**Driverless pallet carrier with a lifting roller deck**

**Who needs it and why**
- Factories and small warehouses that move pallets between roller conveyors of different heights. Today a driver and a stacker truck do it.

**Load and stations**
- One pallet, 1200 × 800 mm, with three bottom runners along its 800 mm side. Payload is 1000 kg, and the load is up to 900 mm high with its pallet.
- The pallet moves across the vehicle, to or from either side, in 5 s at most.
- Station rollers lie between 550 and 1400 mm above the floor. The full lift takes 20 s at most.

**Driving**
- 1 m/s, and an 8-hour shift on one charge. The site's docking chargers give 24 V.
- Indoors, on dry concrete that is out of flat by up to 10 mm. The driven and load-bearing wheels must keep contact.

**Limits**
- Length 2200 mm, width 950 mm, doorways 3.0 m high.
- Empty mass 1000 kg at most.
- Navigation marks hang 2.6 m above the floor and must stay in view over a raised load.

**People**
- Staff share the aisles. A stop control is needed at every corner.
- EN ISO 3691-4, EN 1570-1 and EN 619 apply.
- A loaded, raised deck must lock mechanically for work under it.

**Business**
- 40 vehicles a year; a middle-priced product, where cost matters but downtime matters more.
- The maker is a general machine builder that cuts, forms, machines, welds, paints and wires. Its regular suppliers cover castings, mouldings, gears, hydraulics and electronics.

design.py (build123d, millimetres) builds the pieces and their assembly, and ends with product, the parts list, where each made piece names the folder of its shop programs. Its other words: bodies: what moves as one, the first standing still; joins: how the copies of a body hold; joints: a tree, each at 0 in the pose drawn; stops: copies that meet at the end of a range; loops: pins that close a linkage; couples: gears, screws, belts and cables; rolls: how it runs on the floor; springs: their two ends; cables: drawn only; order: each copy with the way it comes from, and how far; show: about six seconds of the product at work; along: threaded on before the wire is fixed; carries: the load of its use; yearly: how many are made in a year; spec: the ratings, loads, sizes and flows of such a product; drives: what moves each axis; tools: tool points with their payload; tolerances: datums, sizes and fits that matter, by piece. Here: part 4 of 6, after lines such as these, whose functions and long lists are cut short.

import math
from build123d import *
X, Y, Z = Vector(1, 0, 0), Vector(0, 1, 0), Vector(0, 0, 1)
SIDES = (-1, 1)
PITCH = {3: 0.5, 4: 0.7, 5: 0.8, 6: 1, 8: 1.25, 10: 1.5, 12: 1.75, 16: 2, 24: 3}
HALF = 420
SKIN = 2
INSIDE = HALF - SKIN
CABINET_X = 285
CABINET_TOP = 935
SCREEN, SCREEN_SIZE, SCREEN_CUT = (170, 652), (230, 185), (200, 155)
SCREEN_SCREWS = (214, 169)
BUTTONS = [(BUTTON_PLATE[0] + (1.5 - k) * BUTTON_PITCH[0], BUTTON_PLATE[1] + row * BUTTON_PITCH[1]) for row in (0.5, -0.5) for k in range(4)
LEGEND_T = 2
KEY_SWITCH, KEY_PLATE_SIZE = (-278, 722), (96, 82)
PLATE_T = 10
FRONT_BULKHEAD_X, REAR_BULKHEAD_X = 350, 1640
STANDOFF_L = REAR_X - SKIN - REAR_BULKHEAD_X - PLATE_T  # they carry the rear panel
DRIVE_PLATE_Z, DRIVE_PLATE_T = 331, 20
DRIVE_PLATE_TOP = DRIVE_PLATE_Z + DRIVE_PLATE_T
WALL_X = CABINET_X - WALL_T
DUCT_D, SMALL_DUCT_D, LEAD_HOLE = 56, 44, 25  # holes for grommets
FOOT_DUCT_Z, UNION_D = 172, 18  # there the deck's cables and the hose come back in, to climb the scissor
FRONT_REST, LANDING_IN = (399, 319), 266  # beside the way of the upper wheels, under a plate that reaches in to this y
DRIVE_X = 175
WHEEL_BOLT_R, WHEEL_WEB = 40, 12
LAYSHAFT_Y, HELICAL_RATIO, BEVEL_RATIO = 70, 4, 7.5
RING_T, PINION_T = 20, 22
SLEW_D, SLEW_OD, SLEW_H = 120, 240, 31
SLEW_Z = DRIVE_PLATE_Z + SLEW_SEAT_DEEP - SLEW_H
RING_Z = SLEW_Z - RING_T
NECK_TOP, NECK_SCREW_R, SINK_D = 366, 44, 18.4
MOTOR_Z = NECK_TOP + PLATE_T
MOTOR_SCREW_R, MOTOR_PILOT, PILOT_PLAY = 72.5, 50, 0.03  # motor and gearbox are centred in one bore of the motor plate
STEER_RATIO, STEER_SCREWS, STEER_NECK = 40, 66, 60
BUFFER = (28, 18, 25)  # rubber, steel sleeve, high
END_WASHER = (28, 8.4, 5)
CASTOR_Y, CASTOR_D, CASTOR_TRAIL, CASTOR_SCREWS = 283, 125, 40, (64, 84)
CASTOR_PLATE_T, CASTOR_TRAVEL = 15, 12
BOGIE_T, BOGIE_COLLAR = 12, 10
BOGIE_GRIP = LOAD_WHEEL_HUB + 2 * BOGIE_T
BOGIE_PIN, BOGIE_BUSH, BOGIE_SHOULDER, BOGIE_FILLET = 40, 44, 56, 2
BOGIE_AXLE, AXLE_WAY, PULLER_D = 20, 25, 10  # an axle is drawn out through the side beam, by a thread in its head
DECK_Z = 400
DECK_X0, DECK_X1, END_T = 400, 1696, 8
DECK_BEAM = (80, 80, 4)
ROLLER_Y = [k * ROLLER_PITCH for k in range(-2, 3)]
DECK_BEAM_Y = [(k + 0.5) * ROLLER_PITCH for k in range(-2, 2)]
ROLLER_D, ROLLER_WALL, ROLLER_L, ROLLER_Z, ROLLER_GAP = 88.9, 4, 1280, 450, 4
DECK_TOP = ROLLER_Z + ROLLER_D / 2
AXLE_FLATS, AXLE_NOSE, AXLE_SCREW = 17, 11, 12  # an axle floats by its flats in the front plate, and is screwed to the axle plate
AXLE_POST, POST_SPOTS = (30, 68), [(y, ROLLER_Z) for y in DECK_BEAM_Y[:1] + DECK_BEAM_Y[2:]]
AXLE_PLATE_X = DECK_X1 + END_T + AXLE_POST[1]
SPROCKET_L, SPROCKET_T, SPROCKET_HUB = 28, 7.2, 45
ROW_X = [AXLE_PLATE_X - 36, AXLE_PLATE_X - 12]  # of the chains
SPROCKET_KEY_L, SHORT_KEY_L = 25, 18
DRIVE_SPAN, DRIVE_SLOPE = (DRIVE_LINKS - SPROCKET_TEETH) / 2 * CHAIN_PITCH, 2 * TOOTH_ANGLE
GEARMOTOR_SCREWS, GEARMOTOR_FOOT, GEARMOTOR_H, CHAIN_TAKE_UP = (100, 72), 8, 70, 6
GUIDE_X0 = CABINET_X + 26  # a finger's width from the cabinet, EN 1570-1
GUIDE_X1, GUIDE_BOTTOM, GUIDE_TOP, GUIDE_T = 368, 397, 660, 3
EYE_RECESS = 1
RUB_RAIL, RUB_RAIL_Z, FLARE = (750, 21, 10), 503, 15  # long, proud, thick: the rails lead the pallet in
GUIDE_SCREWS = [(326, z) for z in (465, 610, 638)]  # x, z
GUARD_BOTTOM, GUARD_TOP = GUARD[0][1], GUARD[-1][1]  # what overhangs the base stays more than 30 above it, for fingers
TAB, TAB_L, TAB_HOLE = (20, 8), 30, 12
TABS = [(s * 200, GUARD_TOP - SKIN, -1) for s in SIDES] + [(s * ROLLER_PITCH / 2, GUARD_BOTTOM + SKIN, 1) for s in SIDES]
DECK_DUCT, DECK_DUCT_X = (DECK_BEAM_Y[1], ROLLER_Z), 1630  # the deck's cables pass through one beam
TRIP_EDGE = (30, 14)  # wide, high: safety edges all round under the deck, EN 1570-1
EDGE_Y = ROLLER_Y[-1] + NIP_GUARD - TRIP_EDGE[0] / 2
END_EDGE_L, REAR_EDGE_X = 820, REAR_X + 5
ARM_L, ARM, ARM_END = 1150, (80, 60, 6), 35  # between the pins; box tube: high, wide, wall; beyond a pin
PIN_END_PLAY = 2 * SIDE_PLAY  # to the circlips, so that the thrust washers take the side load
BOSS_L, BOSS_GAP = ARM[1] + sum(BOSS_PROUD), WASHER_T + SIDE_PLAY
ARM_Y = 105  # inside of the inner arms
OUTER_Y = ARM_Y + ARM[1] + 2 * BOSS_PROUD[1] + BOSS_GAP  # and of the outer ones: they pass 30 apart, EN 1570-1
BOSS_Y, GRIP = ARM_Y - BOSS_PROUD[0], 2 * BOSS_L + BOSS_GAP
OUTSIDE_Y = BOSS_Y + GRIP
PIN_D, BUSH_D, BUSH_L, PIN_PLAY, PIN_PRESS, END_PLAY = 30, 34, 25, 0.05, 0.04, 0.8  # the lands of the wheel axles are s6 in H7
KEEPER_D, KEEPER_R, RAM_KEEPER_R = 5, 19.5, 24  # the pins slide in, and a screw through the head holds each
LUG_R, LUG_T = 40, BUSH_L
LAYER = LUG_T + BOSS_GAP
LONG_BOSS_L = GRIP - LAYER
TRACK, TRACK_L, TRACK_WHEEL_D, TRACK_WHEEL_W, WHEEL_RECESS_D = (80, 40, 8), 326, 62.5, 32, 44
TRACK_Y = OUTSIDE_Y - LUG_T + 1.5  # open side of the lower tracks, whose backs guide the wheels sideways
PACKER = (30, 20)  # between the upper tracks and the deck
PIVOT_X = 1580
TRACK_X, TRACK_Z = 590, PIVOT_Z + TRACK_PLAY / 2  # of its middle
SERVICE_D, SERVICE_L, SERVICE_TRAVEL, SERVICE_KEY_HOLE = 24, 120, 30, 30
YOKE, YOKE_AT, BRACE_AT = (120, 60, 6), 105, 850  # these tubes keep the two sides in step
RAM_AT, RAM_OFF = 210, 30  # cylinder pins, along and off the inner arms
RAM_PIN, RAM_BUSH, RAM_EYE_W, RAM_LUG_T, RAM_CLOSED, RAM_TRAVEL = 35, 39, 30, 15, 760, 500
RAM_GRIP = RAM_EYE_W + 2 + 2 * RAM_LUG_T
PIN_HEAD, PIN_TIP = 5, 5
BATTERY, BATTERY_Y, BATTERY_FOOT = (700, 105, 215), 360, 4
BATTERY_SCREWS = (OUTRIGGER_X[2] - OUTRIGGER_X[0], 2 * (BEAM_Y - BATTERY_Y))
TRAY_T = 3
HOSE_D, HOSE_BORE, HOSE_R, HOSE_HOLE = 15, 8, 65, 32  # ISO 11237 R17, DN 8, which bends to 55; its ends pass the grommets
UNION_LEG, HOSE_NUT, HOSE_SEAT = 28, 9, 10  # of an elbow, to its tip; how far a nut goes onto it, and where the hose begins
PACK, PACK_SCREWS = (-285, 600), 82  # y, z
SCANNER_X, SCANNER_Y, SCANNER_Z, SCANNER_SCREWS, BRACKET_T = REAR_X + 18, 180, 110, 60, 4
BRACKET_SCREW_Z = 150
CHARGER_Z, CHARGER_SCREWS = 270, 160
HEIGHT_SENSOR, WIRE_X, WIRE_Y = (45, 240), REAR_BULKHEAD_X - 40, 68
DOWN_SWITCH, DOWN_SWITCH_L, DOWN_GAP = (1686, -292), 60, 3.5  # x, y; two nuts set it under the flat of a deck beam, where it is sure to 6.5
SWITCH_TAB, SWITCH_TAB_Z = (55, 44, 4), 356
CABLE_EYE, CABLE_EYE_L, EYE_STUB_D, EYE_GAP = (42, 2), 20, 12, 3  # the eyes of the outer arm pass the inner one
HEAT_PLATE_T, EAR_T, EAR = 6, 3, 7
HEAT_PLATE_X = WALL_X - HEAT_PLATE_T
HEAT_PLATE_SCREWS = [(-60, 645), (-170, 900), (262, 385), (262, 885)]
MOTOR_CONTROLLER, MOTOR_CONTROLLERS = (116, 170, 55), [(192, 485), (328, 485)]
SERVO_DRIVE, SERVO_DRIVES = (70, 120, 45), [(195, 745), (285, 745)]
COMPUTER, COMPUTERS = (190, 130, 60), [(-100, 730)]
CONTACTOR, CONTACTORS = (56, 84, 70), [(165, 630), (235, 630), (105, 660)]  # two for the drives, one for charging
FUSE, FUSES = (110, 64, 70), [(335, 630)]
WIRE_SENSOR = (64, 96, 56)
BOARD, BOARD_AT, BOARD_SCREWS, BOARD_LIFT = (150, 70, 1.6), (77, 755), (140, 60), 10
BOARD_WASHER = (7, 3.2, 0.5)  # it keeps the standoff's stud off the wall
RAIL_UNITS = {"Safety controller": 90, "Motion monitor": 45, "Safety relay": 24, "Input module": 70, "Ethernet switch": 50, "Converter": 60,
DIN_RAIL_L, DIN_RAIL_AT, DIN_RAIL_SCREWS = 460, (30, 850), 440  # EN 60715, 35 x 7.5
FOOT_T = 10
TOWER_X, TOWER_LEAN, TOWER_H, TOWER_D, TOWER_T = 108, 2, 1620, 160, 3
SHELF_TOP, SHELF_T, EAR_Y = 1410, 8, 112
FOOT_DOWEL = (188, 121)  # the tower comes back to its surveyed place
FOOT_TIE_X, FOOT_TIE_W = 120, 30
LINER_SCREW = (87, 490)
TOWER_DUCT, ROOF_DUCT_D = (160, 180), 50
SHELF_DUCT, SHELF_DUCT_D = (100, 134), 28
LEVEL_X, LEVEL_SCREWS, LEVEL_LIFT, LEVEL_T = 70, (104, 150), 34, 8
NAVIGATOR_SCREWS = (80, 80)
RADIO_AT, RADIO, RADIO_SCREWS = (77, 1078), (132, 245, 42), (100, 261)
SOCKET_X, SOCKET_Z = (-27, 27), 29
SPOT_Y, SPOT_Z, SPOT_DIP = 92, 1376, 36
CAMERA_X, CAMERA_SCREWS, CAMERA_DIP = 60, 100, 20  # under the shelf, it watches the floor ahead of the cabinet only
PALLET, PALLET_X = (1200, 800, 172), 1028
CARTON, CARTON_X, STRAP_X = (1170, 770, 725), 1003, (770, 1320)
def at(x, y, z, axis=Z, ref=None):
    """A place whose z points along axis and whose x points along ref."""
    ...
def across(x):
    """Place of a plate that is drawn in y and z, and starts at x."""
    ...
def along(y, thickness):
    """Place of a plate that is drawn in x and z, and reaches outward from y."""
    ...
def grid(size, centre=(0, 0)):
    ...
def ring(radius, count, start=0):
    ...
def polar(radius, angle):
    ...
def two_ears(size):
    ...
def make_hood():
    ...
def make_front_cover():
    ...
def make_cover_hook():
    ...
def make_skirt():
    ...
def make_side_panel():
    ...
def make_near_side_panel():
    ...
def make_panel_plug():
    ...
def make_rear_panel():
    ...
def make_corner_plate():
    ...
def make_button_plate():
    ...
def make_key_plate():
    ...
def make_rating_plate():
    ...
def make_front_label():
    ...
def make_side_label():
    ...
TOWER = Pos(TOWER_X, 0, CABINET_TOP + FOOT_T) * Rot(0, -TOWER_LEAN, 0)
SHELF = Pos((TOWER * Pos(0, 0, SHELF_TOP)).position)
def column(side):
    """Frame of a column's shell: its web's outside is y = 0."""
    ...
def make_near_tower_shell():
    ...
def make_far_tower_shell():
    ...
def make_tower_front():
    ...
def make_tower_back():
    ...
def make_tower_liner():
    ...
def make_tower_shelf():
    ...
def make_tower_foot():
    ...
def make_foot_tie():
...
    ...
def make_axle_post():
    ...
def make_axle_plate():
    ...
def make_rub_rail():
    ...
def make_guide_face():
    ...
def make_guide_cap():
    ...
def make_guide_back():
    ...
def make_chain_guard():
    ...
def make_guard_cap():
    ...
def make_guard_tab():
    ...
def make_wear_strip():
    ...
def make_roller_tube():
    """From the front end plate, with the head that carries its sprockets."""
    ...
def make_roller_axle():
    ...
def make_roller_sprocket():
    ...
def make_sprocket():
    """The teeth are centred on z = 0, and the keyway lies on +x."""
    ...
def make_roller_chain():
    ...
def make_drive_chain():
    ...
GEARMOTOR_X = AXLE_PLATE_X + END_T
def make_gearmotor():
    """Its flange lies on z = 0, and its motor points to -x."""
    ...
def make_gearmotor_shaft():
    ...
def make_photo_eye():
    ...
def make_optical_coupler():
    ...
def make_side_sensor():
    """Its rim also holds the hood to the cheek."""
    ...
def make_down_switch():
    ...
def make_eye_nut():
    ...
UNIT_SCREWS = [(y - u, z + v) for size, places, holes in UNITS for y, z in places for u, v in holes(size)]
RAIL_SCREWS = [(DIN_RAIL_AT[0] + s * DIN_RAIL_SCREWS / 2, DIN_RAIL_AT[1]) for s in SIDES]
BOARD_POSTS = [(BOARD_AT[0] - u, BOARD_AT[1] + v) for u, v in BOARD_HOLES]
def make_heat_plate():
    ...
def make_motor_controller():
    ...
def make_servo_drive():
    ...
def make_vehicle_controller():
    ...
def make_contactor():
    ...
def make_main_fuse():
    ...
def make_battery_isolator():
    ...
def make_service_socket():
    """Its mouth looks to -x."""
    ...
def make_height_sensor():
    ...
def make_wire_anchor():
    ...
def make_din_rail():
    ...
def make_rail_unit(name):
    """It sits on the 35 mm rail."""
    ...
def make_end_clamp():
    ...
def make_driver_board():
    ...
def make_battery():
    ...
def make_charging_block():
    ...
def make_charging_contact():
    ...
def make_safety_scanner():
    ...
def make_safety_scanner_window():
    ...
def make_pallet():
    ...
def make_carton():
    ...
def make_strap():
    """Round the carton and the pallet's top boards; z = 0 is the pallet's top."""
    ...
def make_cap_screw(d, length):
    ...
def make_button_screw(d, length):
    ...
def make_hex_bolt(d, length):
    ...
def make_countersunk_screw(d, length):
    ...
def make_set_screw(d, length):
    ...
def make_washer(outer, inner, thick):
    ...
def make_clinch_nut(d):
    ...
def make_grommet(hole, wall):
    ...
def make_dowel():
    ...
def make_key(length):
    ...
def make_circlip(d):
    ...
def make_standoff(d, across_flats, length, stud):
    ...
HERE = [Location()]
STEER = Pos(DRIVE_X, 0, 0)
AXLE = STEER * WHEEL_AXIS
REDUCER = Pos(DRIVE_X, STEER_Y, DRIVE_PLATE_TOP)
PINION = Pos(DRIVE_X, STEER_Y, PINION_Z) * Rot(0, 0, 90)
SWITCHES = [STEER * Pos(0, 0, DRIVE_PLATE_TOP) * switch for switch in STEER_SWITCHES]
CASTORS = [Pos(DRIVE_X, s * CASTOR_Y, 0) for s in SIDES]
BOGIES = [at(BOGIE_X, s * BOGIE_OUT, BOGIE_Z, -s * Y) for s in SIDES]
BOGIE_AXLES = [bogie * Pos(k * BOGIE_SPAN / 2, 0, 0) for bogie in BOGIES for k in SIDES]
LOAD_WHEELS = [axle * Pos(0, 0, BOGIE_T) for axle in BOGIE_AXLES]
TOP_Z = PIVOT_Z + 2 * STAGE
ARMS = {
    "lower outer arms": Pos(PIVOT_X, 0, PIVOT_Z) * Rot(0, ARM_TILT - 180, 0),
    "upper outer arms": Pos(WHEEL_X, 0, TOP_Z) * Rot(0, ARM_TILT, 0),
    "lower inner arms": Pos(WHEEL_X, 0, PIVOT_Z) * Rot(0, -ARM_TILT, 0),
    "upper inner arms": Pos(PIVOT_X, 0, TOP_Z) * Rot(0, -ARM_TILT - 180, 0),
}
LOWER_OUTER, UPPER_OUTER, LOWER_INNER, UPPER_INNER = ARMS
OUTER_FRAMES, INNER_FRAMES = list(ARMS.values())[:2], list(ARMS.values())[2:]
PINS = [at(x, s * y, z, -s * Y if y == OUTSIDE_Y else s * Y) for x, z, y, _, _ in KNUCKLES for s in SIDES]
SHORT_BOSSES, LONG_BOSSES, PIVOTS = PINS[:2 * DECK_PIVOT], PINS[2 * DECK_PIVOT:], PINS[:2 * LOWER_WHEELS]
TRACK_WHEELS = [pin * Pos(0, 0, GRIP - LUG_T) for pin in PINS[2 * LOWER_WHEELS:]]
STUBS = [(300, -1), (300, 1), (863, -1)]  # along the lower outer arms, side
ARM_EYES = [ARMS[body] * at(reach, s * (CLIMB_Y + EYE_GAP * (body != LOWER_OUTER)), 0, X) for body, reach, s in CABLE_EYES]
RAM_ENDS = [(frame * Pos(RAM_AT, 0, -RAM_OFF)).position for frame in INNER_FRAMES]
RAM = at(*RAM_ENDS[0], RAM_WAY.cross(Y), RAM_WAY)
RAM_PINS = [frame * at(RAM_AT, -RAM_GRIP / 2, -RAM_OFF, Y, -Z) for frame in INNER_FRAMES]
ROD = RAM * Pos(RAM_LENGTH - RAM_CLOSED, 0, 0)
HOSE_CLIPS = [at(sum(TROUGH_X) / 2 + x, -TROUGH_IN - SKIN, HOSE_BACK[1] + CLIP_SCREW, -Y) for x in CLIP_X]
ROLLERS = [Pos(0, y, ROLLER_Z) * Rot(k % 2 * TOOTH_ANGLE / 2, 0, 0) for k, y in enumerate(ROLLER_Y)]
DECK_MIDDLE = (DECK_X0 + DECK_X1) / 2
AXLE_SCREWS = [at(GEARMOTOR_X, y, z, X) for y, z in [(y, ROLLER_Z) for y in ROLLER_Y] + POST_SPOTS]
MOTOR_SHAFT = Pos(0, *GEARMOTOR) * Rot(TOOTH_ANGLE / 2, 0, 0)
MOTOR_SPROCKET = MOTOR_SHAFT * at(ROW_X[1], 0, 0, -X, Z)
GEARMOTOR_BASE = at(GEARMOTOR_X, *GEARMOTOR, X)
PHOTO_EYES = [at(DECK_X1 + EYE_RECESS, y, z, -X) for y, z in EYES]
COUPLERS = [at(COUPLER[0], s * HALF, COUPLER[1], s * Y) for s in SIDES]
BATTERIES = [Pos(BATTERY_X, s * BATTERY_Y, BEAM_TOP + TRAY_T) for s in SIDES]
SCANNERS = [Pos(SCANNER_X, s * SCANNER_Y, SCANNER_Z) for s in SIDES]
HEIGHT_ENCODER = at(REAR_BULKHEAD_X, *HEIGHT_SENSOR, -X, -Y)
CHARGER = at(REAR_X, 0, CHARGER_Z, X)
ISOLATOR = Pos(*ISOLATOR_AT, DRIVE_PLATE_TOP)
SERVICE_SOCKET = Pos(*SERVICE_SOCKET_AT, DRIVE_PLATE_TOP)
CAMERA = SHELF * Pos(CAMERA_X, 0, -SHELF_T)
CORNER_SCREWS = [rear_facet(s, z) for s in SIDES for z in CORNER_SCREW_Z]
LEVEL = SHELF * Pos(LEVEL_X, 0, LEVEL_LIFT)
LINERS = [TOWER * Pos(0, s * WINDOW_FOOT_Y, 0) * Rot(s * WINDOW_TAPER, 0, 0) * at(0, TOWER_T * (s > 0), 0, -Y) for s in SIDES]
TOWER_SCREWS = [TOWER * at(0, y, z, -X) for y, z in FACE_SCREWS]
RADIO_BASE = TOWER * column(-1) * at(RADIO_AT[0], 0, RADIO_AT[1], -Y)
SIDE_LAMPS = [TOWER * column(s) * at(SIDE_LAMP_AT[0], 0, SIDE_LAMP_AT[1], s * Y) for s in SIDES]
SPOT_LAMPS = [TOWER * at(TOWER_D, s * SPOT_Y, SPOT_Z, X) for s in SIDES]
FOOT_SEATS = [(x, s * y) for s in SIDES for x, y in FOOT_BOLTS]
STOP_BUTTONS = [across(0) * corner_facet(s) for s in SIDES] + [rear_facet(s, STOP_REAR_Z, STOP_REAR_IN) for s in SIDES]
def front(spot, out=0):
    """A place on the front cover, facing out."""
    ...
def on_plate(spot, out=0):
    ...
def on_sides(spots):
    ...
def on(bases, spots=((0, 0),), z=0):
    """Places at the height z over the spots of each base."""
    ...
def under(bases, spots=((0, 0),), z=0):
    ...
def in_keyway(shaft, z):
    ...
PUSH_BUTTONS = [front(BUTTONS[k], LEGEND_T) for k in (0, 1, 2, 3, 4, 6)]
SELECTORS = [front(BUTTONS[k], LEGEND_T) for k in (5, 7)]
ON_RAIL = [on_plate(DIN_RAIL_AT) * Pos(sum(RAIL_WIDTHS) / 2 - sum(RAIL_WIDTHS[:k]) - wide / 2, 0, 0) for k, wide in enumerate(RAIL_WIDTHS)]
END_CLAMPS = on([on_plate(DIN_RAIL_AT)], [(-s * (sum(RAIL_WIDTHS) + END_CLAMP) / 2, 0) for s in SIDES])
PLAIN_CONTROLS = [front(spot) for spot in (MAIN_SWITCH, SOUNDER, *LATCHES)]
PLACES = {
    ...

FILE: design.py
    "Green lens": PUSH_BUTTONS[1::3],
    "Blue lens": PUSH_BUTTONS[2::3],
    "Red lens": PUSH_BUTTONS[3:4],
    "Selector switch": SELECTORS,
    "Key switch": [front(KEY_SWITCH, LEGEND_T)],
    "Main switch": PLAIN_CONTROLS[:1],
    "Main switch knob": PLAIN_CONTROLS[:1],
    "Sounder": PLAIN_CONTROLS[1:2],
    "Sounder cap": PLAIN_CONTROLS[1:2],
    "Latch": PLAIN_CONTROLS[2:],
    "Latch cam": PLAIN_CONTROLS[2:],
    "Emergency stop": STOP_BUTTONS,
    "Emergency stop head": STOP_BUTTONS,
    "Panel nut": under([front(spot) for spot in BUTTONS + [KEY_SWITCH]] + PLAIN_CONTROLS + STOP_BUTTONS, z=SKIN),
    "Touchscreen": [front(SCREEN)],
    "Touchscreen glass": [front(SCREEN)],
    "Touchscreen catch": [front(SCREEN)],
    "Touchscreen screw": under([front(SCREEN)], grid(SCREEN_SCREWS), SKIN),
    # Sensor tower
    "Tower foot": [at(0, 0, CABINET_TOP + FOOT_T, -Z), Pos(0, 0, CABINET_TOP)],
    "Foot tie": [Pos(FOOT_TIE_X, 0, CABINET_TOP)],
    "Near tower shell": [TOWER * column(-1)],
    "Far tower shell": [TOWER * column(1)],
    "Tower liner": LINERS,
    "Liner screw": under(LINERS[:1], [LINER_SCREW]) + on(LINERS[1:], [LINER_SCREW], TOWER_T),
    "Tower shelf": on([SHELF], z=-SHELF_T),
    "Shelf grommet": on([SHELF], [(SHELF_DUCT[0], s * SHELF_DUCT[1]) for s in SIDES], -SHELF_T),
    "Liner grommet": on(LINERS, [(TOWER_D / 2, SPOT_Z)]),
    "Foot grommet": on(HERE, [(TOWER_DUCT[0], s * TOWER_DUCT[1]) for s in SIDES], CABINET_TOP),
    "Tower back": [TOWER * across(TOWER_D - TOWER_T)],
    "Tower front": [TOWER * across(0)],
    "Tower clinch nut": under(TOWER_SCREWS, z=2 * TOWER_T),
    "Tower screw": TOWER_SCREWS,
    "Foot washer": on(HERE, FOOT_SEATS, CABINET_TOP + FOOT_T),
    "Foot bolt": on(HERE, FOOT_SEATS, CABINET_TOP + FOOT_T + 2),
    "Levelling spacer": on([LEVEL], grid(LEVEL_SCREWS), -LEVEL_LIFT),
    "Levelling plate": [LEVEL],
    "Levelling screw": on([LEVEL], grid(LEVEL_SCREWS), LEVEL_T),
    "Navigation scanner": on([LEVEL], z=LEVEL_T),
    "Navigation scanner window": on([LEVEL], z=LEVEL_T),
    "Navigation screw": under([LEVEL], grid(NAVIGATOR_SCREWS)),
    "Safety camera": [CAMERA],
    "Camera screw": under([CAMERA], [(0, s * CAMERA_SCREWS / 2) for s in SIDES], 4),
    "Radio": [RADIO_BASE],
    "Radio clinch nut": under([RADIO_BASE], grid(RADIO_SCREWS), TOWER_T),
    "Radio screw": on([RADIO_BASE], grid(RADIO_SCREWS), EAR_T),
    "Antenna": [RADIO_BASE * at(x, RADIO[1] / 2 + 12, SOCKET_Z, Y) for x in SOCKET_X],
    "Side lamp": SIDE_LAMPS,
    "Spot lamp": SPOT_LAMPS,
    "Spot lamp lens": [lamp * SPOT_HEAD for lamp in SPOT_LAMPS],
    "Lamp nut": under(SIDE_LAMPS + SPOT_LAMPS, z=TOWER_T),
    # Steered drive unit
    "Gearbox housing": [STEER],
    "Gearbox bearing": [AXLE * Pos(0, 0, z) for z in TAPER_BEARINGS],
    "Gearbox seal": on([AXLE], z=27.5),
    "Gearbox input": [STEER],
    "Gearbox layshaft": on([STEER], [(0, LAYSHAFT_Y)]),
    "Gearbox output": [AXLE],
    "Drive wheel rim": [AXLE],
    "Drive wheel tyre": [AXLE],
    "Wheel bolt": under([AXLE], ring(WHEEL_BOLT_R, 5)),
    "Ring gear": on([STEER], z=RING_Z),
    "Slewing bearing inner ring": on([STEER], z=SLEW_Z),

    "Slewing bearing outer ring": on([STEER], z=SLEW_Z),
    "Ring gear screw": on([STEER], RING_BOLTS, SLEW_Z + SLEW_H - 11),
    "Slewing screw": on([STEER], SLEW_BOLTS, DRIVE_PLATE_TOP),
    "Dowel": on([STEER], DOWELS, SLEW_Z + SLEW_H - 14) + on(HERE, [(FOOT_DOWEL[0], s * FOOT_DOWEL[1]) for s in SIDES], CABINET_TOP + FOOT_T - 30),
    "Motor plate": on([STEER], z=NECK_TOP),
    "Motor plate screw": on([STEER], ring(NECK_SCREW_R, 4), MOTOR_Z),
    "Traction motor": on([STEER], z=MOTOR_Z),
    "Traction rotor": on([STEER], z=MOTOR_Z),
    "Traction brake": on([STEER], z=MOTOR_Z),
    "Traction encoder": on([STEER], z=MOTOR_Z),
    "Motor screw": on([STEER], ring(MOTOR_SCREW_R, 4, 45), MOTOR_Z + 12),
    "Steering reducer": [REDUCER],
    "Steering reducer shaft": [REDUCER * Rot(0, 0, 90)],
    "Steering motor": [REDUCER],
    "Steering rotor": [REDUCER],
    "Reducer screw": on([REDUCER], grid((STEER_SCREWS, STEER_SCREWS)), 10),
    "Steering pinion": [PINION],
    "Pinion washer": under([PINION]),
    "Pinion screw": under([PINION], z=END_WASHER[2]),
    "Short key": [in_keyway(PINION, 1 + PINION_T / 2)],
    "Steering buffer": on([STEER], BUFFERS, DRIVE_PLATE_TOP),
    "Buffer sleeve": on([STEER], BUFFERS, DRIVE_PLATE_TOP),
    "Buffer screw": on([STEER], BUFFERS, DRIVE_PLATE_TOP + BUFFER[2]),
    "Limit switch": SWITCHES,
    "Switch screw": [switch * hole * Pos(0, 0, EAR_T) for switch in SWITCHES for hole in SWITCH_HOLES],
    # Castors and bogies
    "Castor mount": CASTORS,
    "Castor spring": on(CASTORS, z=CASTOR_SPRING[2]),
    "Castor plunger": CASTORS,
    "Castor fork": CASTORS,
    "Castor wheel": [at(DRIVE_X + CASTOR_TRAIL, s * CASTOR_Y, CASTOR_D / 2, Y) for s in SIDES],
    "Castor screw": under([STEER], CASTOR_BOLTS, CASTOR_PLATE_T - DRIVE_PLATE_Z),
    "Bogie cheek": [bogie * Pos(0, 0, z) for bogie in BOGIES for z in (0, BOGIE_GRIP - BOGIE_T)],
    "Bogie bush": [bogie * Pos(0, 0, z) for bogie in BOGIES for z in (BOGIE_FILLET, BOGIE_GRIP - BOGIE_T)],
    "Bogie circlip": on(BOGIES, z=BOGIE_GRIP + END_PLAY),
    "Wheel axle": BOGIE_AXLES,
    "Axle circlip": on(BOGIE_AXLES, z=BOGIE_GRIP + END_PLAY),
    "Load wheel centre": LOAD_WHEELS,
    "Load wheel tread": LOAD_WHEELS,
    "Load wheel bearings": LOAD_WHEELS,
    # Double scissor
    "Lower outer arm": [ARMS[LOWER_OUTER] * at(0, s * (OUTER_Y + ARM[1] / 2), 0, Y) for s in SIDES],
    "Upper outer arm": [ARMS[UPPER_OUTER] * at(0, s * (OUTER_Y + ARM[1] / 2), 0, Y) for s in SIDES],
    "Arm tie": [frame * at(YOKE_AT, 0, 0, Y) for frame in OUTER_FRAMES],
    "Inner arm": [frame * at(0, s * (ARM_Y + ARM[1] / 2), 0, Y) for frame in INNER_FRAMES for s in SIDES],
    "Arm yoke": [frame * at(reach, 0, 0, Y) for frame in INNER_FRAMES for reach in (YOKE_AT, BRACE_AT)],
    "Cylinder lug": [frame * Pos(RAM_AT, 0, -RAM_OFF) * along(s * (RAM_GRIP / 2 - RAM_LUG_T), RAM_LUG_T) for frame in INNER_FRAMES for s in SIDES],
    "Eye stub": [ARMS[LOWER_OUTER] * at(reach, s * OUTER_Y, 0, -s * Y) for reach, s in STUBS],
    "Cable eye": ARM_EYES,
    "Pin boss": SHORT_BOSSES,
    "Long boss": LONG_BOSSES,
    "Bush boss": on(SHORT_BOSSES, z=GRIP - BOSS_L),
    "Scissor pin": PINS,
    "Keeper screw": under(PINS, [(KEEPER_R, 0)], PIN_HEAD) + under(RAM_PINS, [(RAM_KEEPER_R, 0)], PIN_HEAD),
    "Scissor bush": on(PIVOTS, z=GRIP - BUSH_L) + on(SHORT_BOSSES, z=GRIP - BOSS_L),
    "Thrust washer": on(SHORT_BOSSES, z=BOSS_L) + on(LONG_BOSSES, z=LONG_BOSS_L),
    "Pin circlip": on(PINS, z=GRIP + PIN_END_PLAY),
    "Track wheel": TRACK_WHEELS,
    "Track wheel bush": TRACK_WHEELS,
    "Cylinder barrel": [RAM],
    "Cylinder rod": [ROD],
    "Cylinder bush": [at(*end, Y) for end in RAM_ENDS],
    "Cylinder pin": RAM_PINS,
    "Bulkhead union": [UNION],
    "Union nut": under([UNION], z=PLATE_T),
    "Power pack": [Pos(WALL_X, *PACK)],
    "Oil tank": [Pos(WALL_X, *PACK)],
    "Pack screw": [at(CABINET_X, PACK[0] + s * PACK_SCREWS / 2, PACK[1], X) for s in SIDES],
    "Pump hose": HERE,
    "Hose end": HOSE_ENDS,
    "Hose clip": HOSE_CLIPS,
    "Clip nut": under(HOSE_CLIPS, z=SKIN),
    "Clip screw": on(HOSE_CLIPS, z=SKIN),
    # Roller deck
    "Deck beam": [at(DECK_X0, y, DECK_Z + DECK_BEAM[1] / 2, X) for y in DECK_BEAM_Y],
    "Filler strip": [Pos(DECK_MIDDLE, y, DECK_Z + DECK_BEAM[1]) for y in DECK_BEAM_Y],
    "Front end plate": [across(DECK_X0 - END_T)],
    "Rear end plate": [across(DECK_X1)],
    "Beam grommet": [Pos(DECK_DUCT_X, DECK_DUCT[0], DECK_Z)],
    "Plate grommet": [at(x, *DECK_DUCT, X) for x in (DECK_X1, AXLE_PLATE_X)],
    "Deck lug": [Pos(PIVOT_X, 0, TOP_Z) * Rot(0, -90, 0) * along(s * (OUTSIDE_Y - LUG_T), LUG_T) for s in SIDES],
    "Track packer": [Pos(TRACK_X, s * (TRACK_Y + LAYER + TRACK[1] - PACKER[0] / 2 - 2.5), DECK_Z) for s in SIDES],
    "Landing plate": [at(FRONT_REST[0], s * FRONT_REST[1], DECK_Z - PLATE_T, Z, s * X) for s in SIDES],
    "Edge carrier": [at(DECK_MIDDLE, s * ROLLER_Y[-1], DECK_Z, Z, s * X) for s in SIDES],
    "Side trip edge": [Pos(DECK_MIDDLE, s * EDGE_Y, DECK_Z) for s in SIDES],
    "End trip edge": [at(x, 0, GUARD_BOTTOM, Z, Y) for x in (GUIDE_X0 + SKIN + TRIP_EDGE[0] / 2, REAR_EDGE_X)],
    "Rub rail": [at(GUIDE_X1, 0, RUB_RAIL_Z, Z, -Y), at(DECK_X1, 0, RUB_RAIL_Z, Z, Y)],
    "Guide face": HERE,
    "Guide cap": [along(s * (HALF - GUIDE_T), GUIDE_T) for s in SIDES],
    "Guide back": [across(GUIDE_X0)],
    "Guide clinch nut": under(on_sides(GUIDE_SCREWS), z=GUIDE_T + SKIN),
    "Guide screw": on_sides(GUIDE_SCREWS),
    "Guard tab": [at(REAR_PLATE_X, y, z, -way * Y) for y, z, way in TABS],
    "Chain guard": HERE,
    "Guard cap": [along(s * INSIDE, SKIN) for s in SIDES],
    "Guard screw": [at(REAR_PLATE_X + TAB_HOLE, y, z - way * SKIN, -way * Z) for y, z, way in TABS],
    "Wear strip": [Pos(sum(ROW_X) / 2, 0, GUARD_BOTTOM + SKIN)],
    "Roller tube": [roller * at(DECK_X0, 0, 0, X, Z) for roller in ROLLERS],
    "Roller axle": [at(DECK_X0, y, ROLLER_Z, X) for y in ROLLER_Y],
    "Roller sprocket": [roller * at(x, 0, 0, X, Z) for roller in ROLLERS for x in ROW_X],
    "Axle post": [at(REAR_PLATE_X, y, z, X) for y, z in POST_SPOTS],
    "Axle plate": [across(AXLE_PLATE_X)],
    "Axle washer": AXLE_SCREWS,
    "Axle screw": on(AXLE_SCREWS, z=2.5),
    "Sprocket key": [in_keyway(MOTOR_SPROCKET, (SPROCKET_L - SPROCKET_T) / 2)],
    "Sprocket": [MOTOR_SPROCKET],
    "Sprocket set screw": [MOTOR_SPROCKET * at(SPROCKET_HUB / 2, 0, SPROCKET_L / 2, X)],
    "Roller chain": [at(ROW_X[(k + 1) % 2], ROLLER_Y[k + k % 2], ROLLER_Z, (-1) ** k * X, (-1) ** k * Y) for k in range(4)],
    "Drive chain": [at(ROW_X[1], ROLLER_Y[-1], ROLLER_Z, -X, Vector(0, *polar(1, 180 - DRIVE_SLOPE)))],
    "Conveyor gearmotor": [GEARMOTOR_BASE],
    "Conveyor gearmotor shaft": [MOTOR_SHAFT * at(GEARMOTOR_X, 0, 0, X, Z)],
    "Gearmotor screw": on([GEARMOTOR_BASE], grid(GEARMOTOR_SCREWS), GEARMOTOR_FOOT),
    "Photo eye": PHOTO_EYES,
    "Optical coupler": COUPLERS,
    "Sensor nut": under(PHOTO_EYES, z=END_T - EYE_RECESS) + under(COUPLERS, z=SKIN),
    # Electrics
    "Battery tray": on(BATTERIES, z=-TRAY_T),
    "Battery": BATTERIES,
    "Battery screw": on(BATTERIES, grid(BATTERY_SCREWS), BATTERY_FOOT),
    "Battery isolator": [ISOLATOR],
    "Isolator screw": on([ISOLATOR], ISOLATOR_EARS, 4),
    "Service socket": [SERVICE_SOCKET],
    "Socket screw": on([SERVICE_SOCKET], SERVICE_SOCKET_EARS, 4),
    "Electronics plate": [across(HEAT_PLATE_X)],
    "Plate screw": [on_plate(spot) for spot in HEAT_PLATE_SCREWS],
    "Motor controller": [on_plate(spot) for spot in MOTOR_CONTROLLERS],
    "Servo drive": [on_plate(spot) for spot in SERVO_DRIVES],
    "Vehicle controller": [on_plate(spot) for spot in COMPUTERS],
    "Contactor": [on_plate(spot) for spot in CONTACTORS],
    "Main fuse": [on_plate(spot) for spot in FUSES],
    "Unit screw": [on_plate(spot, EAR_T) for spot in UNIT_SCREWS],
    "Mounting rail": [on_plate(DIN_RAIL_AT)],
    "Rail screw": [on_plate(spot, 1) for spot in RAIL_SCREWS],
    **{name: [place] for name, place in zip(RAIL_UNITS, ON_RAIL)},
    "End clamp": END_CLAMPS,
    "End clamp screw": on(END_CLAMPS, z=17),
    "Board washer": [on_plate(spot) for spot in BOARD_POSTS],
    "Board standoff": [on_plate(spot, BOARD_WASHER[2]) for spot in BOARD_POSTS],
    "Driver board": [on_plate(BOARD_AT, BOARD_WASHER[2] + BOARD_LIFT)],
    "Board screw": [on_plate(spot, BOARD_WASHER[2] + BOARD_LIFT + BOARD[2]) for spot in BOARD_POSTS],
    "Height encoder": [HEIGHT_ENCODER],
    "Encoder screw": on([HEIGHT_ENCODER], two_ears(WIRE_SENSOR), EAR_T),
    "Wire anchor": [at(WIRE_X, WIRE_Y, DECK_Z, -Z)],
    "Down switch": [Pos(*DOWN_SWITCH, DECK_Z - DOWN_GAP)],
    "Down switch nut": on([Pos(*DOWN_SWITCH, SWITCH_TAB_Z)], z=SWITCH_TAB[2]) + under([Pos(*DOWN_SWITCH, SWITCH_TAB_Z)]),
    "Scanner bracket": [Pos(REAR_BULKHEAD_X + PLATE_T, s * SCANNER_Y, SCANNER_Z) for s in SIDES],
    "Bracket screw": [at(REAR_BULKHEAD_X + PLATE_T + BRACKET_T, s * SCANNER_Y + k * SCANNER_SCREWS / 2, BRACKET_SCREW_Z, X) for s in SIDES for k in SIDES],
    "Safety scanner": SCANNERS,
    "Safety scanner window": SCANNERS,
    "Scanner screw": under(SCANNERS, grid((SCANNER_SCREWS, SCANNER_SCREWS)), BRACKET_T),
    "Charging block": [CHARGER],
    "Charging contact": on([CHARGER], [(s * 35, 0) for s in SIDES], 16),
    "Rear clinch nut": under([CHARGER], [(s * CHARGER_SCREWS / 2, 0) for s in SIDES], SKIN) + under(CORNER_SCREWS, z=SKIN),
    "Charging screw": on([CHARGER], [(s * CHARGER_SCREWS / 2, 0) for s in SIDES], 4),
    # The load
    "Pallet": [Pos(PALLET_X, 0, DECK_TOP)],
    "Carton": [Pos(CARTON_X, 0, DECK_TOP + PALLET[2])],
    "Strap": [Pos(x, 0, DECK_TOP + PALLET[2]) for x in STRAP_X],
}


def placed(name, piece):
    return [place * piece for place in PLACES[name]]


if __name__ == "__main__":
    assembly = Compound(children=[
        *placed("Side beam", make_side_beam()),  # Side beam
        *placed("Outrigger", make_outrigger()),  # Outrigger
        *placed("Panel post", make_panel_post()),  # Panel post
        *placed("Front bulkhead", make_front_bulkhead()),  # Front bulkhead
        *placed("Rear bulkhead", make_rear_bulkhead()),  # Rear bulkhead
        *placed("Bulkhead rib", make_bulkhead_rib()),  # Bulkhead rib
        *placed("Hatch", make_hatch()),  # Hatch
        *placed("Hatch screw", make_button_screw(6, 12)),  # Hatch screw
        *placed("Rest bracket", make_rest_bracket()),  # Rest bracket
        *placed("Rest seat", make_rest_seat()),  # Rest seat
        *placed("Cheek", make_cheek()),  # Cheek
        *placed("Drive plate", make_drive_plate()),  # Drive plate
        *placed("Skirt", make_skirt()),  # Skirt
        *placed("Latch keeper", make_latch_keeper()),  # Latch keeper
        *placed("Cabinet wall", make_cabinet_wall()),  # Cabinet wall
        *placed("Cabinet post", make_cabinet_post()),  # Cabinet post
        *placed("Cover rail", make_cover_rail()),  # Cover rail
        *placed("Roof plate", make_roof_plate()),  # Roof plate
        *placed("Roof eye", make_cable_eye()),  # Roof eye
        *placed("Bulkhead eye", make_cable_eye()),  # Bulkhead eye
        *placed("Eye grommet", make_grommet(CABLE_EYE[0] - 2 * CABLE_EYE[1], CABLE_EYE_L)),  # Eye grommet
        *placed("Plate bush", make_grommet(DUCT_D, DRIVE_PLATE_T)),  # Plate bush
        *placed("Front grommet", make_grommet(DUCT_D, PLATE_T)),  # Front grommet
        *placed("Rear grommet", make_grommet(SMALL_DUCT_D, PLATE_T)),  # Rear grommet
        *placed("Hose bush", make_grommet(HOSE_HOLE, DRIVE_PLATE_T)),  # Hose bush
        *placed("Hose grommet", make_grommet(HOSE_HOLE, PLATE_T)),  # Hose grommet
        *placed("Cable trough", make_cable_trough()),  # Cable trough
        *placed("Trough post", make_trough_post()),  # Trough post
        *placed("Trough arm", make_trough_arm()),  # Trough arm
        *placed("Switch tab", make_switch_tab()),  # Switch tab
        *placed("Pivot plate", make_pivot_plate()),  # Pivot plate
        *placed("Pivot screw", make_cap_screw(12, 25)),  # Pivot screw
        *placed("Chassis lug", make_chassis_lug()),  # Chassis lug
        *placed("Track", make_track()),  # Track
        *placed("Service sleeve", make_service_sleeve()),  # Service sleeve
        *placed("Service pin", make_cap_screw(SERVICE_D, SERVICE_L)),  # Service pin
        *placed("Bogie pivot", make_bogie_pivot()),  # Bogie pivot
        *placed("Bogie stop", make_bogie_stop()),  # Bogie stop
        *placed("Rest pad", make_rest_pad()),  # Rest pad
        *placed("Hood", make_hood()),  # Hood
        *placed("Side sensor", make_side_sensor()),  # Side sensor
        *placed("Side sensor nut", make_eye_nut()),  # Side sensor nut
        *placed("Near side panel", make_near_side_panel()),  # Near side panel
        *placed("Far side panel", make_side_panel()),  # Far side panel
        *placed("Panel screw", make_button_screw(6, 12)),  # Panel screw
        *placed("Panel plug", make_panel_plug()),  # Panel plug
        *placed("Rear panel", make_rear_panel()),  # Rear panel
        *placed("Rear standoff", make_standoff(6, 10, STANDOFF_L, 10)),  # Rear standoff
        *placed("Rear panel screw", make_button_screw(6, 12)),  # Rear panel screw
        *placed("Corner plate", make_corner_plate()),  # Corner plate
        *placed("Corner screw", make_button_screw(5, 10)),  # Corner screw
        *placed("Front cover", make_front_cover()),  # Front cover
        *placed("Cover hook", make_cover_hook()),  # Cover hook
        *placed("Button plate", make_button_plate()),  # Button plate
        *placed("Cover clinch nut", make_clinch_nut(4)),  # Cover clinch nut
        *placed("Button plate screw", make_button_screw(4, 8)),  # Button plate screw
        *placed("Key plate", make_key_plate()),  # Key plate
        *placed("Rating plate", make_rating_plate()),  # Rating plate
        *placed("Front label", make_front_label()),  # Front label
        *placed("Side label", make_side_label()),  # Side label
        *placed("Push button", make_push_button()),  # Push button
        *placed("White lens", make_button_lens()),  # White lens
        *placed("Green lens", make_button_lens()),  # Green lens
        *placed("Blue lens", make_button_lens()),  # Blue lens
        *placed("Red lens", make_button_lens()),  # Red lens
        *placed("Selector switch", make_selector()),  # Selector switch
        *placed("Key switch", make_key_switch()),  # Key switch
        *placed("Main switch", make_main_switch()),  # Main switch
        *placed("Main switch knob", make_main_switch_knob()),  # Main switch knob
        *placed("Sounder", make_sounder()),  # Sounder
        *placed("Sounder cap", make_sounder_cap()),  # Sounder cap
        *placed("Latch", make_latch()),  # Latch
        *placed("Latch cam", make_latch_cam()),  # Latch cam
        *placed("Emergency stop", make_stop_button()),  # Emergency stop
        *placed("Emergency stop head", make_stop_button_head()),  # Emergency stop head
        *placed("Panel nut", make_panel_nut()),  # Panel nut
        *placed("Touchscreen", make_screen()),  # Touchscreen
        *placed("Touchscreen glass", make_screen_glass()),  # Touchscreen glass
        *placed("Touchscreen catch", make_screen_catch()),  # Touchscreen catch
        *placed("Touchscreen screw", make_button_screw(4, 8)),  # Touchscreen screw
        *placed("Tower foot", make_tower_foot()),  # Tower foot
        *placed("Foot tie", make_foot_tie()),  # Foot tie
        *placed("Near tower shell", make_near_tower_shell()),  # Near tower shell
        *placed("Far tower shell", make_far_tower_shell()),  # Far tower shell
        *placed("Tower liner", make_tower_liner()),  # Tower liner
        *placed("Liner screw", make_button_screw(5, 10)),  # Liner screw
        *placed("Tower shelf", make_tower_shelf()),  # Tower shelf
        *placed("Shelf grommet", make_grommet(SHELF_DUCT_D, SHELF_T)),  # Shelf grommet
        *placed("Liner grommet", make_grommet(LEAD_HOLE, TOWER_T)),  # Liner grommet
        *placed("Foot grommet", make_grommet(SMALL_DUCT_D, FOOT_T)),  # Foot grommet
        *placed("Tower back", make_tower_back()),  # Tower back
        *placed("Tower front", make_tower_front()),  # Tower front
        *placed("Tower clinch nut", make_clinch_nut(5)),  # Tower clinch nut
        *placed("Tower screw", make_button_screw(5, 10)),  # Tower screw
        *placed("Foot washer", make_washer(20, 10.5, 2)),  # Foot washer
        *placed("Foot bolt", make_hex_bolt(10, 25)),  # Foot bolt
        *placed("Levelling spacer", make_levelling_spacer()),  # Levelling spacer
        *placed("Levelling plate", make_levelling_plate()),  # Levelling plate
        *placed("Levelling screw", make_cap_screw(8, 50)),  # Levelling screw
        *placed("Navigation scanner", make_navigation_scanner()),  # Navigation scanner
        *placed("Navigation scanner window", make_navigation_window()),  # Navigation scanner window
        *placed("Navigation screw", make_cap_screw(6, 16)),  # Navigation screw
        *placed("Safety camera", make_safety_camera()),  # Safety camera
        *placed("Camera screw", make_cap_screw(6, 12)),  # Camera screw
        *placed("Radio", make_radio()),  # Radio
        *placed("Radio clinch nut", make_clinch_nut(4)),  # Radio clinch nut
        *placed("Radio screw", make_cap_screw(4, 8)),  # Radio screw
        *placed("Antenna", make_antenna()),  # Antenna
        *placed("Side lamp", make_side_lamp()),  # Side lamp
        *placed("Spot lamp", make_spot_lamp()),  # Spot lamp
        *placed("Spot lamp lens", make_spot_lens()),  # Spot lamp lens
        *placed("Lamp nut", make_panel_nut()),  # Lamp nut
        *placed("Gearbox housing", make_gearbox_housing()),  # Gearbox housing
        *placed("Gearbox bearing", make_gearbox_bearing()),  # Gearbox bearing
        *placed("Gearbox seal", make_gearbox_seal()),  # Gearbox seal
        *placed("Gearbox input", make_gearbox_input()),  # Gearbox input
        *placed("Gearbox layshaft", make_gearbox_layshaft()),  # Gearbox layshaft
        *placed("Gearbox output", make_gearbox_output()),  # Gearbox output
        *placed("Drive wheel rim", make_drive_wheel_rim()),  # Drive wheel rim
        *placed("Drive wheel tyre", make_drive_wheel_tyre()),  # Drive wheel tyre
        *placed("Wheel bolt", make_cap_screw(10, 25)),  # Wheel bolt
        *placed("Ring gear", make_ring_gear()),  # Ring gear
        *placed("Slewing bearing inner ring", make_slewing_inner_ring()),  # Slewing bearing inner ring
        *placed("Slewing bearing outer ring", make_slewing_outer_ring()),  # Slewing bearing outer ring
        *placed("Ring gear screw", make_cap_screw(8, 55)),  # Ring gear screw
        *placed("Slewing screw", make_cap_screw(12, 45)),  # Slewing screw
        *placed("Dowel", make_dowel()),  # Dowel
        *placed("Motor plate", make_motor_plate()),  # Motor plate
        *placed("Motor plate screw", make_countersunk_screw(8, 25)),  # Motor plate screw
        *placed("Traction motor", make_traction_motor()),  # Traction motor
        *placed("Traction rotor", make_traction_rotor()),  # Traction rotor
        *placed("Traction brake", make_traction_brake()),  # Traction brake
        *placed("Traction encoder", make_traction_encoder()),  # Traction encoder
        *placed("Motor screw", make_cap_screw(8, 20)),  # Motor screw
        *placed("Steering reducer", make_steering_reducer()),  # Steering reducer
        *placed("Steering reducer shaft", make_steering_reducer_shaft()),  # Steering reducer shaft
        *placed("Steering motor", make_steering_motor()),  # Steering motor
        *placed("Steering rotor", make_steering_rotor()),  # Steering rotor
        *placed("Reducer screw", make_cap_screw(6, 25)),  # Reducer screw
        *placed("Steering pinion", make_steering_pinion()),  # Steering pinion
        *placed("Pinion washer", make_washer(*END_WASHER)),  # Pinion washer
        *placed("Pinion screw", make_cap_screw(8, 25)),  # Pinion screw
        *placed("Short key", make_key(SHORT_KEY_L)),  # Short key
        *placed("Steering buffer", make_steering_buffer()),  # Steering buffer
        *placed("Buffer sleeve", make_buffer_sleeve()),  # Buffer sleeve
        *placed("Buffer screw", make_cap_screw(12, 40)),  # Buffer screw
        *placed("Limit switch", make_limit_switch()),  # Limit switch
        *placed("Switch screw", make_cap_screw(4, 12)),  # Switch screw
        *placed("Castor mount", make_castor_mount()),  # Castor mount
        *placed("Castor spring", make_castor_spring()),  # Castor spring
        *placed("Castor plunger", make_castor_plunger()),  # Castor plunger
        *placed("Castor fork", make_castor_fork()),  # Castor fork
        *placed("Castor wheel", make_castor_wheel()),  # Castor wheel
        *placed("Castor screw", make_cap_screw(10, 25)),  # Castor screw
        *placed("Bogie cheek", make_bogie_cheek()),  # Bogie cheek
        *placed("Bogie bush", make_bogie_bush()),  # Bogie bush
        *placed("Bogie circlip", make_circlip(BOGIE_PIN)),  # Bogie circlip
        *placed("Wheel axle", make_wheel_axle()),  # Wheel axle
        *placed("Axle circlip", make_circlip(BOGIE_AXLE)),  # Axle circlip
        *placed("Load wheel centre", make_load_wheel_centre()),  # Load wheel centre
        *placed("Load wheel tread", make_load_wheel_tread()),  # Load wheel tread
        *placed("Load wheel bearings", make_load_wheel_bearings()),  # Load wheel bearings
        *placed("Lower outer arm", make_arm()),  # Lower outer arm
        *placed("Upper outer arm", make_arm()),  # Upper outer arm
        *placed("Arm tie", make_arm_tie()),  # Arm tie
        *placed("Inner arm", make_arm()),  # Inner arm
        *placed("Arm yoke", make_arm_yoke()),  # Arm yoke
        *placed("Cylinder lug", make_cylinder_lug()),  # Cylinder lug
        *placed("Eye stub", make_eye_stub()),  # Eye stub
        *placed("Cable eye", make_cable_eye()),  # Cable eye
        *placed("Pin boss", make_pin_boss()),  # Pin boss
        *placed("Long boss", make_long_boss()),  # Long boss
        *placed("Bush boss", make_bush_boss()),  # Bush boss
        *placed("Scissor pin", make_scissor_pin()),  # Scissor pin
        *placed("Keeper screw", make_button_screw(KEEPER_D, 12)),  # Keeper screw
        *placed("Scissor bush", make_scissor_bush()),  # Scissor bush

        *placed("Thrust washer", make_thrust_washer()),  # Thrust washer
        *placed("Pin circlip", make_circlip(PIN_D)),  # Pin circlip
        *placed("Track wheel", make_track_wheel()),  # Track wheel
        *placed("Track wheel bush", make_scissor_bush()),  # Track wheel bush
        *placed("Cylinder barrel", make_cylinder_barrel()),  # Cylinder barrel
        *placed("Cylinder rod", make_cylinder_rod()),  # Cylinder rod
        *placed("Cylinder bush", make_cylinder_bush()),  # Cylinder bush
        *placed("Cylinder pin", make_cylinder_pin()),  # Cylinder pin
        *placed("Bulkhead union", make_bulkhead_union()),  # Bulkhead union
        *placed("Union nut", make_union_nut()),  # Union nut
        *placed("Power pack", make_power_pack()),  # Power pack
        *placed("Oil tank", make_oil_tank()),  # Oil tank
        *placed("Pack screw", make_button_screw(10, 20)),  # Pack screw
        *placed("Pump hose", make_pump_hose()),  # Pump hose
        *placed("Hose end", make_hose_end()),  # Hose end
        *placed("Hose clip", make_hose_clip()),  # Hose clip
        *placed("Clip nut", make_clinch_nut(5)),  # Clip nut
        *placed("Clip screw", make_button_screw(5, 6)),  # Clip screw
        *placed("Deck beam", make_deck_beam()),  # Deck beam
        *placed("Filler strip", make_filler_strip()),  # Filler strip
        *placed("Front end plate", make_front_end_plate()),  # Front end plate
        *placed("Rear end plate", make_rear_end_plate()),  # Rear end plate
        *placed("Beam grommet", make_grommet(LEAD_HOLE, DECK_BEAM[2])),  # Beam grommet
        *placed("Plate grommet", make_grommet(LEAD_HOLE, END_T)),  # Plate grommet
        *placed("Deck lug", make_deck_lug()),  # Deck lug
        *placed("Track packer", make_track_packer()),  # Track packer
        *placed("Landing plate", make_landing_plate()),  # Landing plate
        *placed("Edge carrier", make_edge_carrier()),  # Edge carrier
        *placed("Side trip edge", make_side_trip_edge()),  # Side trip edge
        *placed("End trip edge", make_end_trip_edge()),  # End trip edge
        *placed("Rub rail", make_rub_rail()),  # Rub rail
        *placed("Guide face", make_guide_face()),  # Guide face
        *placed("Guide cap", make_guide_cap()),  # Guide cap
        *placed("Guide back", make_guide_back()),  # Guide back
        *placed("Guide clinch nut", make_clinch_nut(5)),  # Guide clinch nut
        *placed("Guide screw", make_button_screw(5, 10)),  # Guide screw
        *placed("Guard tab", make_guard_tab()),  # Guard tab
        *placed("Chain guard", make_chain_guard()),  # Chain guard
        *placed("Guard cap", make_guard_cap()),  # Guard cap
        *placed("Guard screw", make_button_screw(5, 10)),  # Guard screw
        *placed("Wear strip", make_wear_strip()),  # Wear strip
        *placed("Roller tube", make_roller_tube()),  # Roller tube
        *placed("Roller axle", make_roller_axle()),  # Roller axle
        *placed("Roller sprocket", make_roller_sprocket()),  # Roller sprocket
        *placed("Axle post", make_axle_post()),  # Axle post
        *placed("Axle plate", make_axle_plate()),  # Axle plate
        *placed("Axle washer", make_washer(24, 13, 2.5)),  # Axle washer
        *placed("Axle screw", make_cap_screw(AXLE_SCREW, 30)),  # Axle screw
        *placed("Sprocket key", make_key(SPROCKET_KEY_L)),  # Sprocket key
        *placed("Sprocket", make_sprocket()),  # Sprocket
        *placed("Sprocket set screw", make_set_screw(6, 10)),  # Sprocket set screw
        *placed("Roller chain", make_roller_chain()),  # Roller chain
        *placed("Drive chain", make_drive_chain()),  # Drive chain
        *placed("Conveyor gearmotor", make_gearmotor()),  # Conveyor gearmotor
        *placed("Conveyor gearmotor shaft", make_gearmotor_shaft()),  # Conveyor gearmotor shaft
        *placed("Gearmotor screw", make_cap_screw(6, 16)),  # Gearmotor screw
        *placed("Photo eye", make_photo_eye()),  # Photo eye
        *placed("Optical coupler", make_optical_coupler()),  # Optical coupler
        *placed("Sensor nut", make_eye_nut()),  # Sensor nut
        *placed("Battery tray", make_battery_tray()),  # Battery tray
        *placed("Battery", make_battery()),  # Battery
        *placed("Battery screw", make_cap_screw(6, 16)),  # Battery screw
        *placed("Battery isolator", make_battery_isolator()),  # Battery isolator
        *placed("Isolator screw", make_cap_screw(6, 12)),  # Isolator screw
        *placed("Service socket", make_service_socket()),  # Service socket
        *placed("Socket screw", make_cap_screw(6, 12)),  # Socket screw
        *placed("Electronics plate", make_heat_plate()),  # Electronics plate
        *placed("Plate screw", make_cap_screw(6, 12)),  # Plate screw
        *placed("Motor controller", make_motor_controller()),  # Motor controller
        *placed("Servo drive", make_servo_drive()),  # Servo drive
        *placed("Vehicle controller", make_vehicle_controller()),  # Vehicle controller
        *placed("Contactor", make_contactor()),  # Contactor
        *placed("Main fuse", make_main_fuse()),  # Main fuse
        *placed("Unit screw", make_cap_screw(4, 8)),  # Unit screw
        *placed("Mounting rail", make_din_rail()),  # Mounting rail
        *placed("Rail screw", make_button_screw(4, 6)),  # Rail screw
        *placed("Safety controller", make_rail_unit("Safety controller")),  # Safety controller
        *placed("Motion monitor", make_rail_unit("Motion monitor")),  # Motion monitor
        *placed("Safety relay", make_rail_unit("Safety relay")),  # Safety relay
        *placed("Input module", make_rail_unit("Input module")),  # Input module
        *placed("Ethernet switch", make_rail_unit("Ethernet switch")),  # Ethernet switch
        *placed("Converter", make_rail_unit("Converter")),  # Converter
        *placed("Precharge module", make_rail_unit("Precharge module")),  # Precharge module
        *placed("Servo fuses", make_rail_unit("Servo fuses")),  # Servo fuses
        *placed("End clamp", make_end_clamp()),  # End clamp
        *placed("End clamp screw", make_set_screw(4, 16)),  # End clamp screw
        *placed("Board washer", make_washer(*BOARD_WASHER)),  # Board washer
        *placed("Board standoff", make_standoff(3, 5.5, BOARD_LIFT, 6)),  # Board standoff
        *placed("Driver board", make_driver_board()),  # Driver board
        *placed("Board screw", make_button_screw(3, 6)),  # Board screw
        *placed("Height encoder", make_height_sensor()),  # Height encoder
        *placed("Encoder screw", make_cap_screw(4, 12)),  # Encoder screw
        *placed("Wire anchor", make_wire_anchor()),  # Wire anchor
        *placed("Down switch", make_down_switch()),  # Down switch
        *placed("Down switch nut", make_eye_nut()),  # Down switch nut
        *placed("Scanner bracket", make_scanner_bracket()),  # Scanner bracket
        *placed("Bracket screw", make_cap_screw(6, 12)),  # Bracket screw
        *placed("Safety scanner", make_safety_scanner()),  # Safety scanner
        *placed("Safety scanner window", make_safety_scanner_window()),  # Safety scanner window
        *placed("Scanner screw", make_cap_screw(6, 12)),  # Scanner screw
        *placed("Charging block", make_charging_block()),  # Charging block
        *placed("Charging contact", make_charging_contact()),  # Charging contact
        *placed("Rear clinch nut", make_clinch_nut(5)),  # Rear clinch nut
        *placed("Charging screw", make_button_screw(5, 10)),  # Charging screw
        *placed("Pallet", make_pallet()),  # Pallet
        *placed("Carton", make_carton()),  # Carton
        *placed("Strap", make_strap()),  # Strap
    ])


# ---------------------------------------------------------------- the product

RED, BLACK, ZINC = "#c8201e paint", "black paint", "zinc steel"
S355, S235, DC01, CRMO = "structural steel S355", "mild steel S235", "steel DC01", "alloy steel 42CrMo4"
ALU_SHEET, ALU = "aluminium 5052-H32", "aluminium 6061-T6"


def copies(*names):
    return [f"{name}-{k + 1}" for name in names for k in range(len(PLACES[name]))]


def some(name, *numbers):
    return [f"{name}-{k}" for k in numbers]


def share(k, parts, *names):
    """The k-th of so many equal shares of the copies of each name."""
    return [copy for name in names for n, copy in enumerate(copies(name)) if n * parts // len(PLACES[name]) == k]


def made(material, finish, *names):
    return {name: {"folder": name.lower().replace(" ", "_"), "material": material, "finish": finish} for name in names}


def bought(name, finish, material, grams, **more):
    return {"bought": name, "finish": finish, "material": material, "grams": grams, **more}


def standard(name, finish=ZINC):
    return {"bought": name, "finish": finish}


def locked(name, finish=ZINC):
    return standard(f"{name} with thread lock", finish)


def thread(d, start, end, male=False, pitch=None):
    return {"male": male, "d": d, "pitch": pitch or PITCH[d], "from": list(start), "to": list(end)}


def tapped(d, spots, z0, z1):
    return [thread(d, (*spot, z0), (*spot, z1)) for spot in spots]


def elbow_thread(elbow):
    return thread(UNION_D, *([round(value, 4) for value in (elbow * Pos(0, 0, z)).position] for z in (UNION_LEG - HOSE_NUT - 3, UNION_LEG)), True, 1.5)


BARREL = [thread(22, (0, 0, 0), (0, 0, -18), True, 1.5)]
GEARBOX = "steered wheel gearbox, helical 4:1 and bevel 7.5:1, 300 N m, oil filled"
TRACTION_MOTOR = "AC traction motor 24 V 1500 W 3000 rpm with spring brake 8 N m, hand release and safety encoder"
STEERING_MOTOR = "servo motor 24 V 400 W 3000 rpm with absolute safety encoder and planetary reducer 40:1"
CONVEYOR_MOTOR = "brushless motor 24 V 250 W 3000 rpm, right-angle geared 60:1, with encoder and a 0.8 N m brake on the motor shaft"
DRIVE_WHEEL = "polyurethane drive wheel 230 x 75, five bolts, 1000 kg"
SLEWING_BEARING = "sealed four-point slewing bearing 120 x 240 x 31"
CASTOR = "sprung stabiliser swivel castor, polyurethane wheel 125 x 40, 400 kg, 12 mm travel"
LOAD_WHEEL = "polyurethane wheel 150 x 50, bore 20, ball-bearing, cast iron, 600 kg"
CYLINDER = "hydraulic cylinder 80/45 x 500, eye ends with PTFE-lined bushes for 35 mm pins, 180 bar"
POWER_PACK = "hydraulic pump with AC motor 24 V 2200 W, 10 l/min, relief valve 140 bar, check valve, proportional lowering valve, seat valve, 6 l/min flow regulator, 3.6 l tank"
ROLLER = "pallet conveyor roller 89 x 1280, 500 kg, ball-bearing on a fixed 20 mm axle, with two 08B-1 sprockets of 15 teeth"
UNION_UNIT = "hydraulic bulkhead elbow union ISO 8434-1, 12 L, M18x1.5, with lock nut"
HOSE = "hydraulic hose ISO 11237 R17, DN 8, 210 bar, 2330 long, with two swaged 12 L swivel ends"
BUTTON = "lit push button 22 mm, 24 V, 1 NO"
MAIN = "main switch 22 mm, 24 V 20 A, lockable"
SOUNDER_UNIT = "panel buzzer 24 V 2 W"
LATCH = "key-locked lift-and-turn compression latch, 22 mm"
STOP = "emergency stop button 22 mm, 2 NC, with yellow collar"
TOUCHSCREEN = "touchscreen display 8 inch, 24 V 10 W, Ethernet, with hinged guard"
NAVIGATOR = "laser navigation scanner 360 degrees, 24 V 36 W"
WLAN = "industrial WLAN radio 24 V 12 W, with its two screw-on whips"
SPOT = "blue LED warning spot lamp 24 V 6 W"
SAFETY_SCANNER = "safety laser scanner 24 V 4 W, PL d"
BUFFER_UNIT = "rubber-metal bush 12 x 28 x 25"
CHARGING = "charging connector, two sliding contacts, 100 A"

PIECES = {
    **made(S355, RED, "Side beam", "Outrigger", "Panel post", "Front bulkhead", "Rear bulkhead", "Cheek", "Drive plate", "Cabinet wall", "Cabinet post", "Cover rail", "Roof plate", "Chassis lug", "Track", "Service sleeve", "Rest bracket", "Rest seat", "Bogie pivot", "Bogie stop", "Pivot plate", "Bulkhead rib"),
    **made(S355, RED, "Deck beam", "Front end plate", "Rear end plate", "Deck lug", "Track packer", "Landing plate", "Axle post", "Axle plate", "Cover hook"),
    **made(S235, RED, "Skirt", "Latch keeper", "Guide face", "Guide cap", "Guard tab", "Filler strip", "Edge carrier", "Rub rail", "Cable trough", "Trough post", "Trough arm", "Switch tab"),
    **made(DC01, RED, "Hood", "Near side panel", "Far side panel", "Rear panel", "Front cover", "Guide back", "Chain guard", "Guard cap", "Hatch", "Corner plate"),
    **made(S235, BLACK, "Tower foot", "Foot tie", "Near tower shell", "Far tower shell", "Tower liner", "Tower shelf", "Tower back", "Tower front", "Battery tray", "Scanner bracket", "Cable eye", "Eye stub"),
    **dict.fromkeys(["Roof eye", "Bulkhead eye"], {"folder": "cable_eye", "material": S235, "finish": RED}),
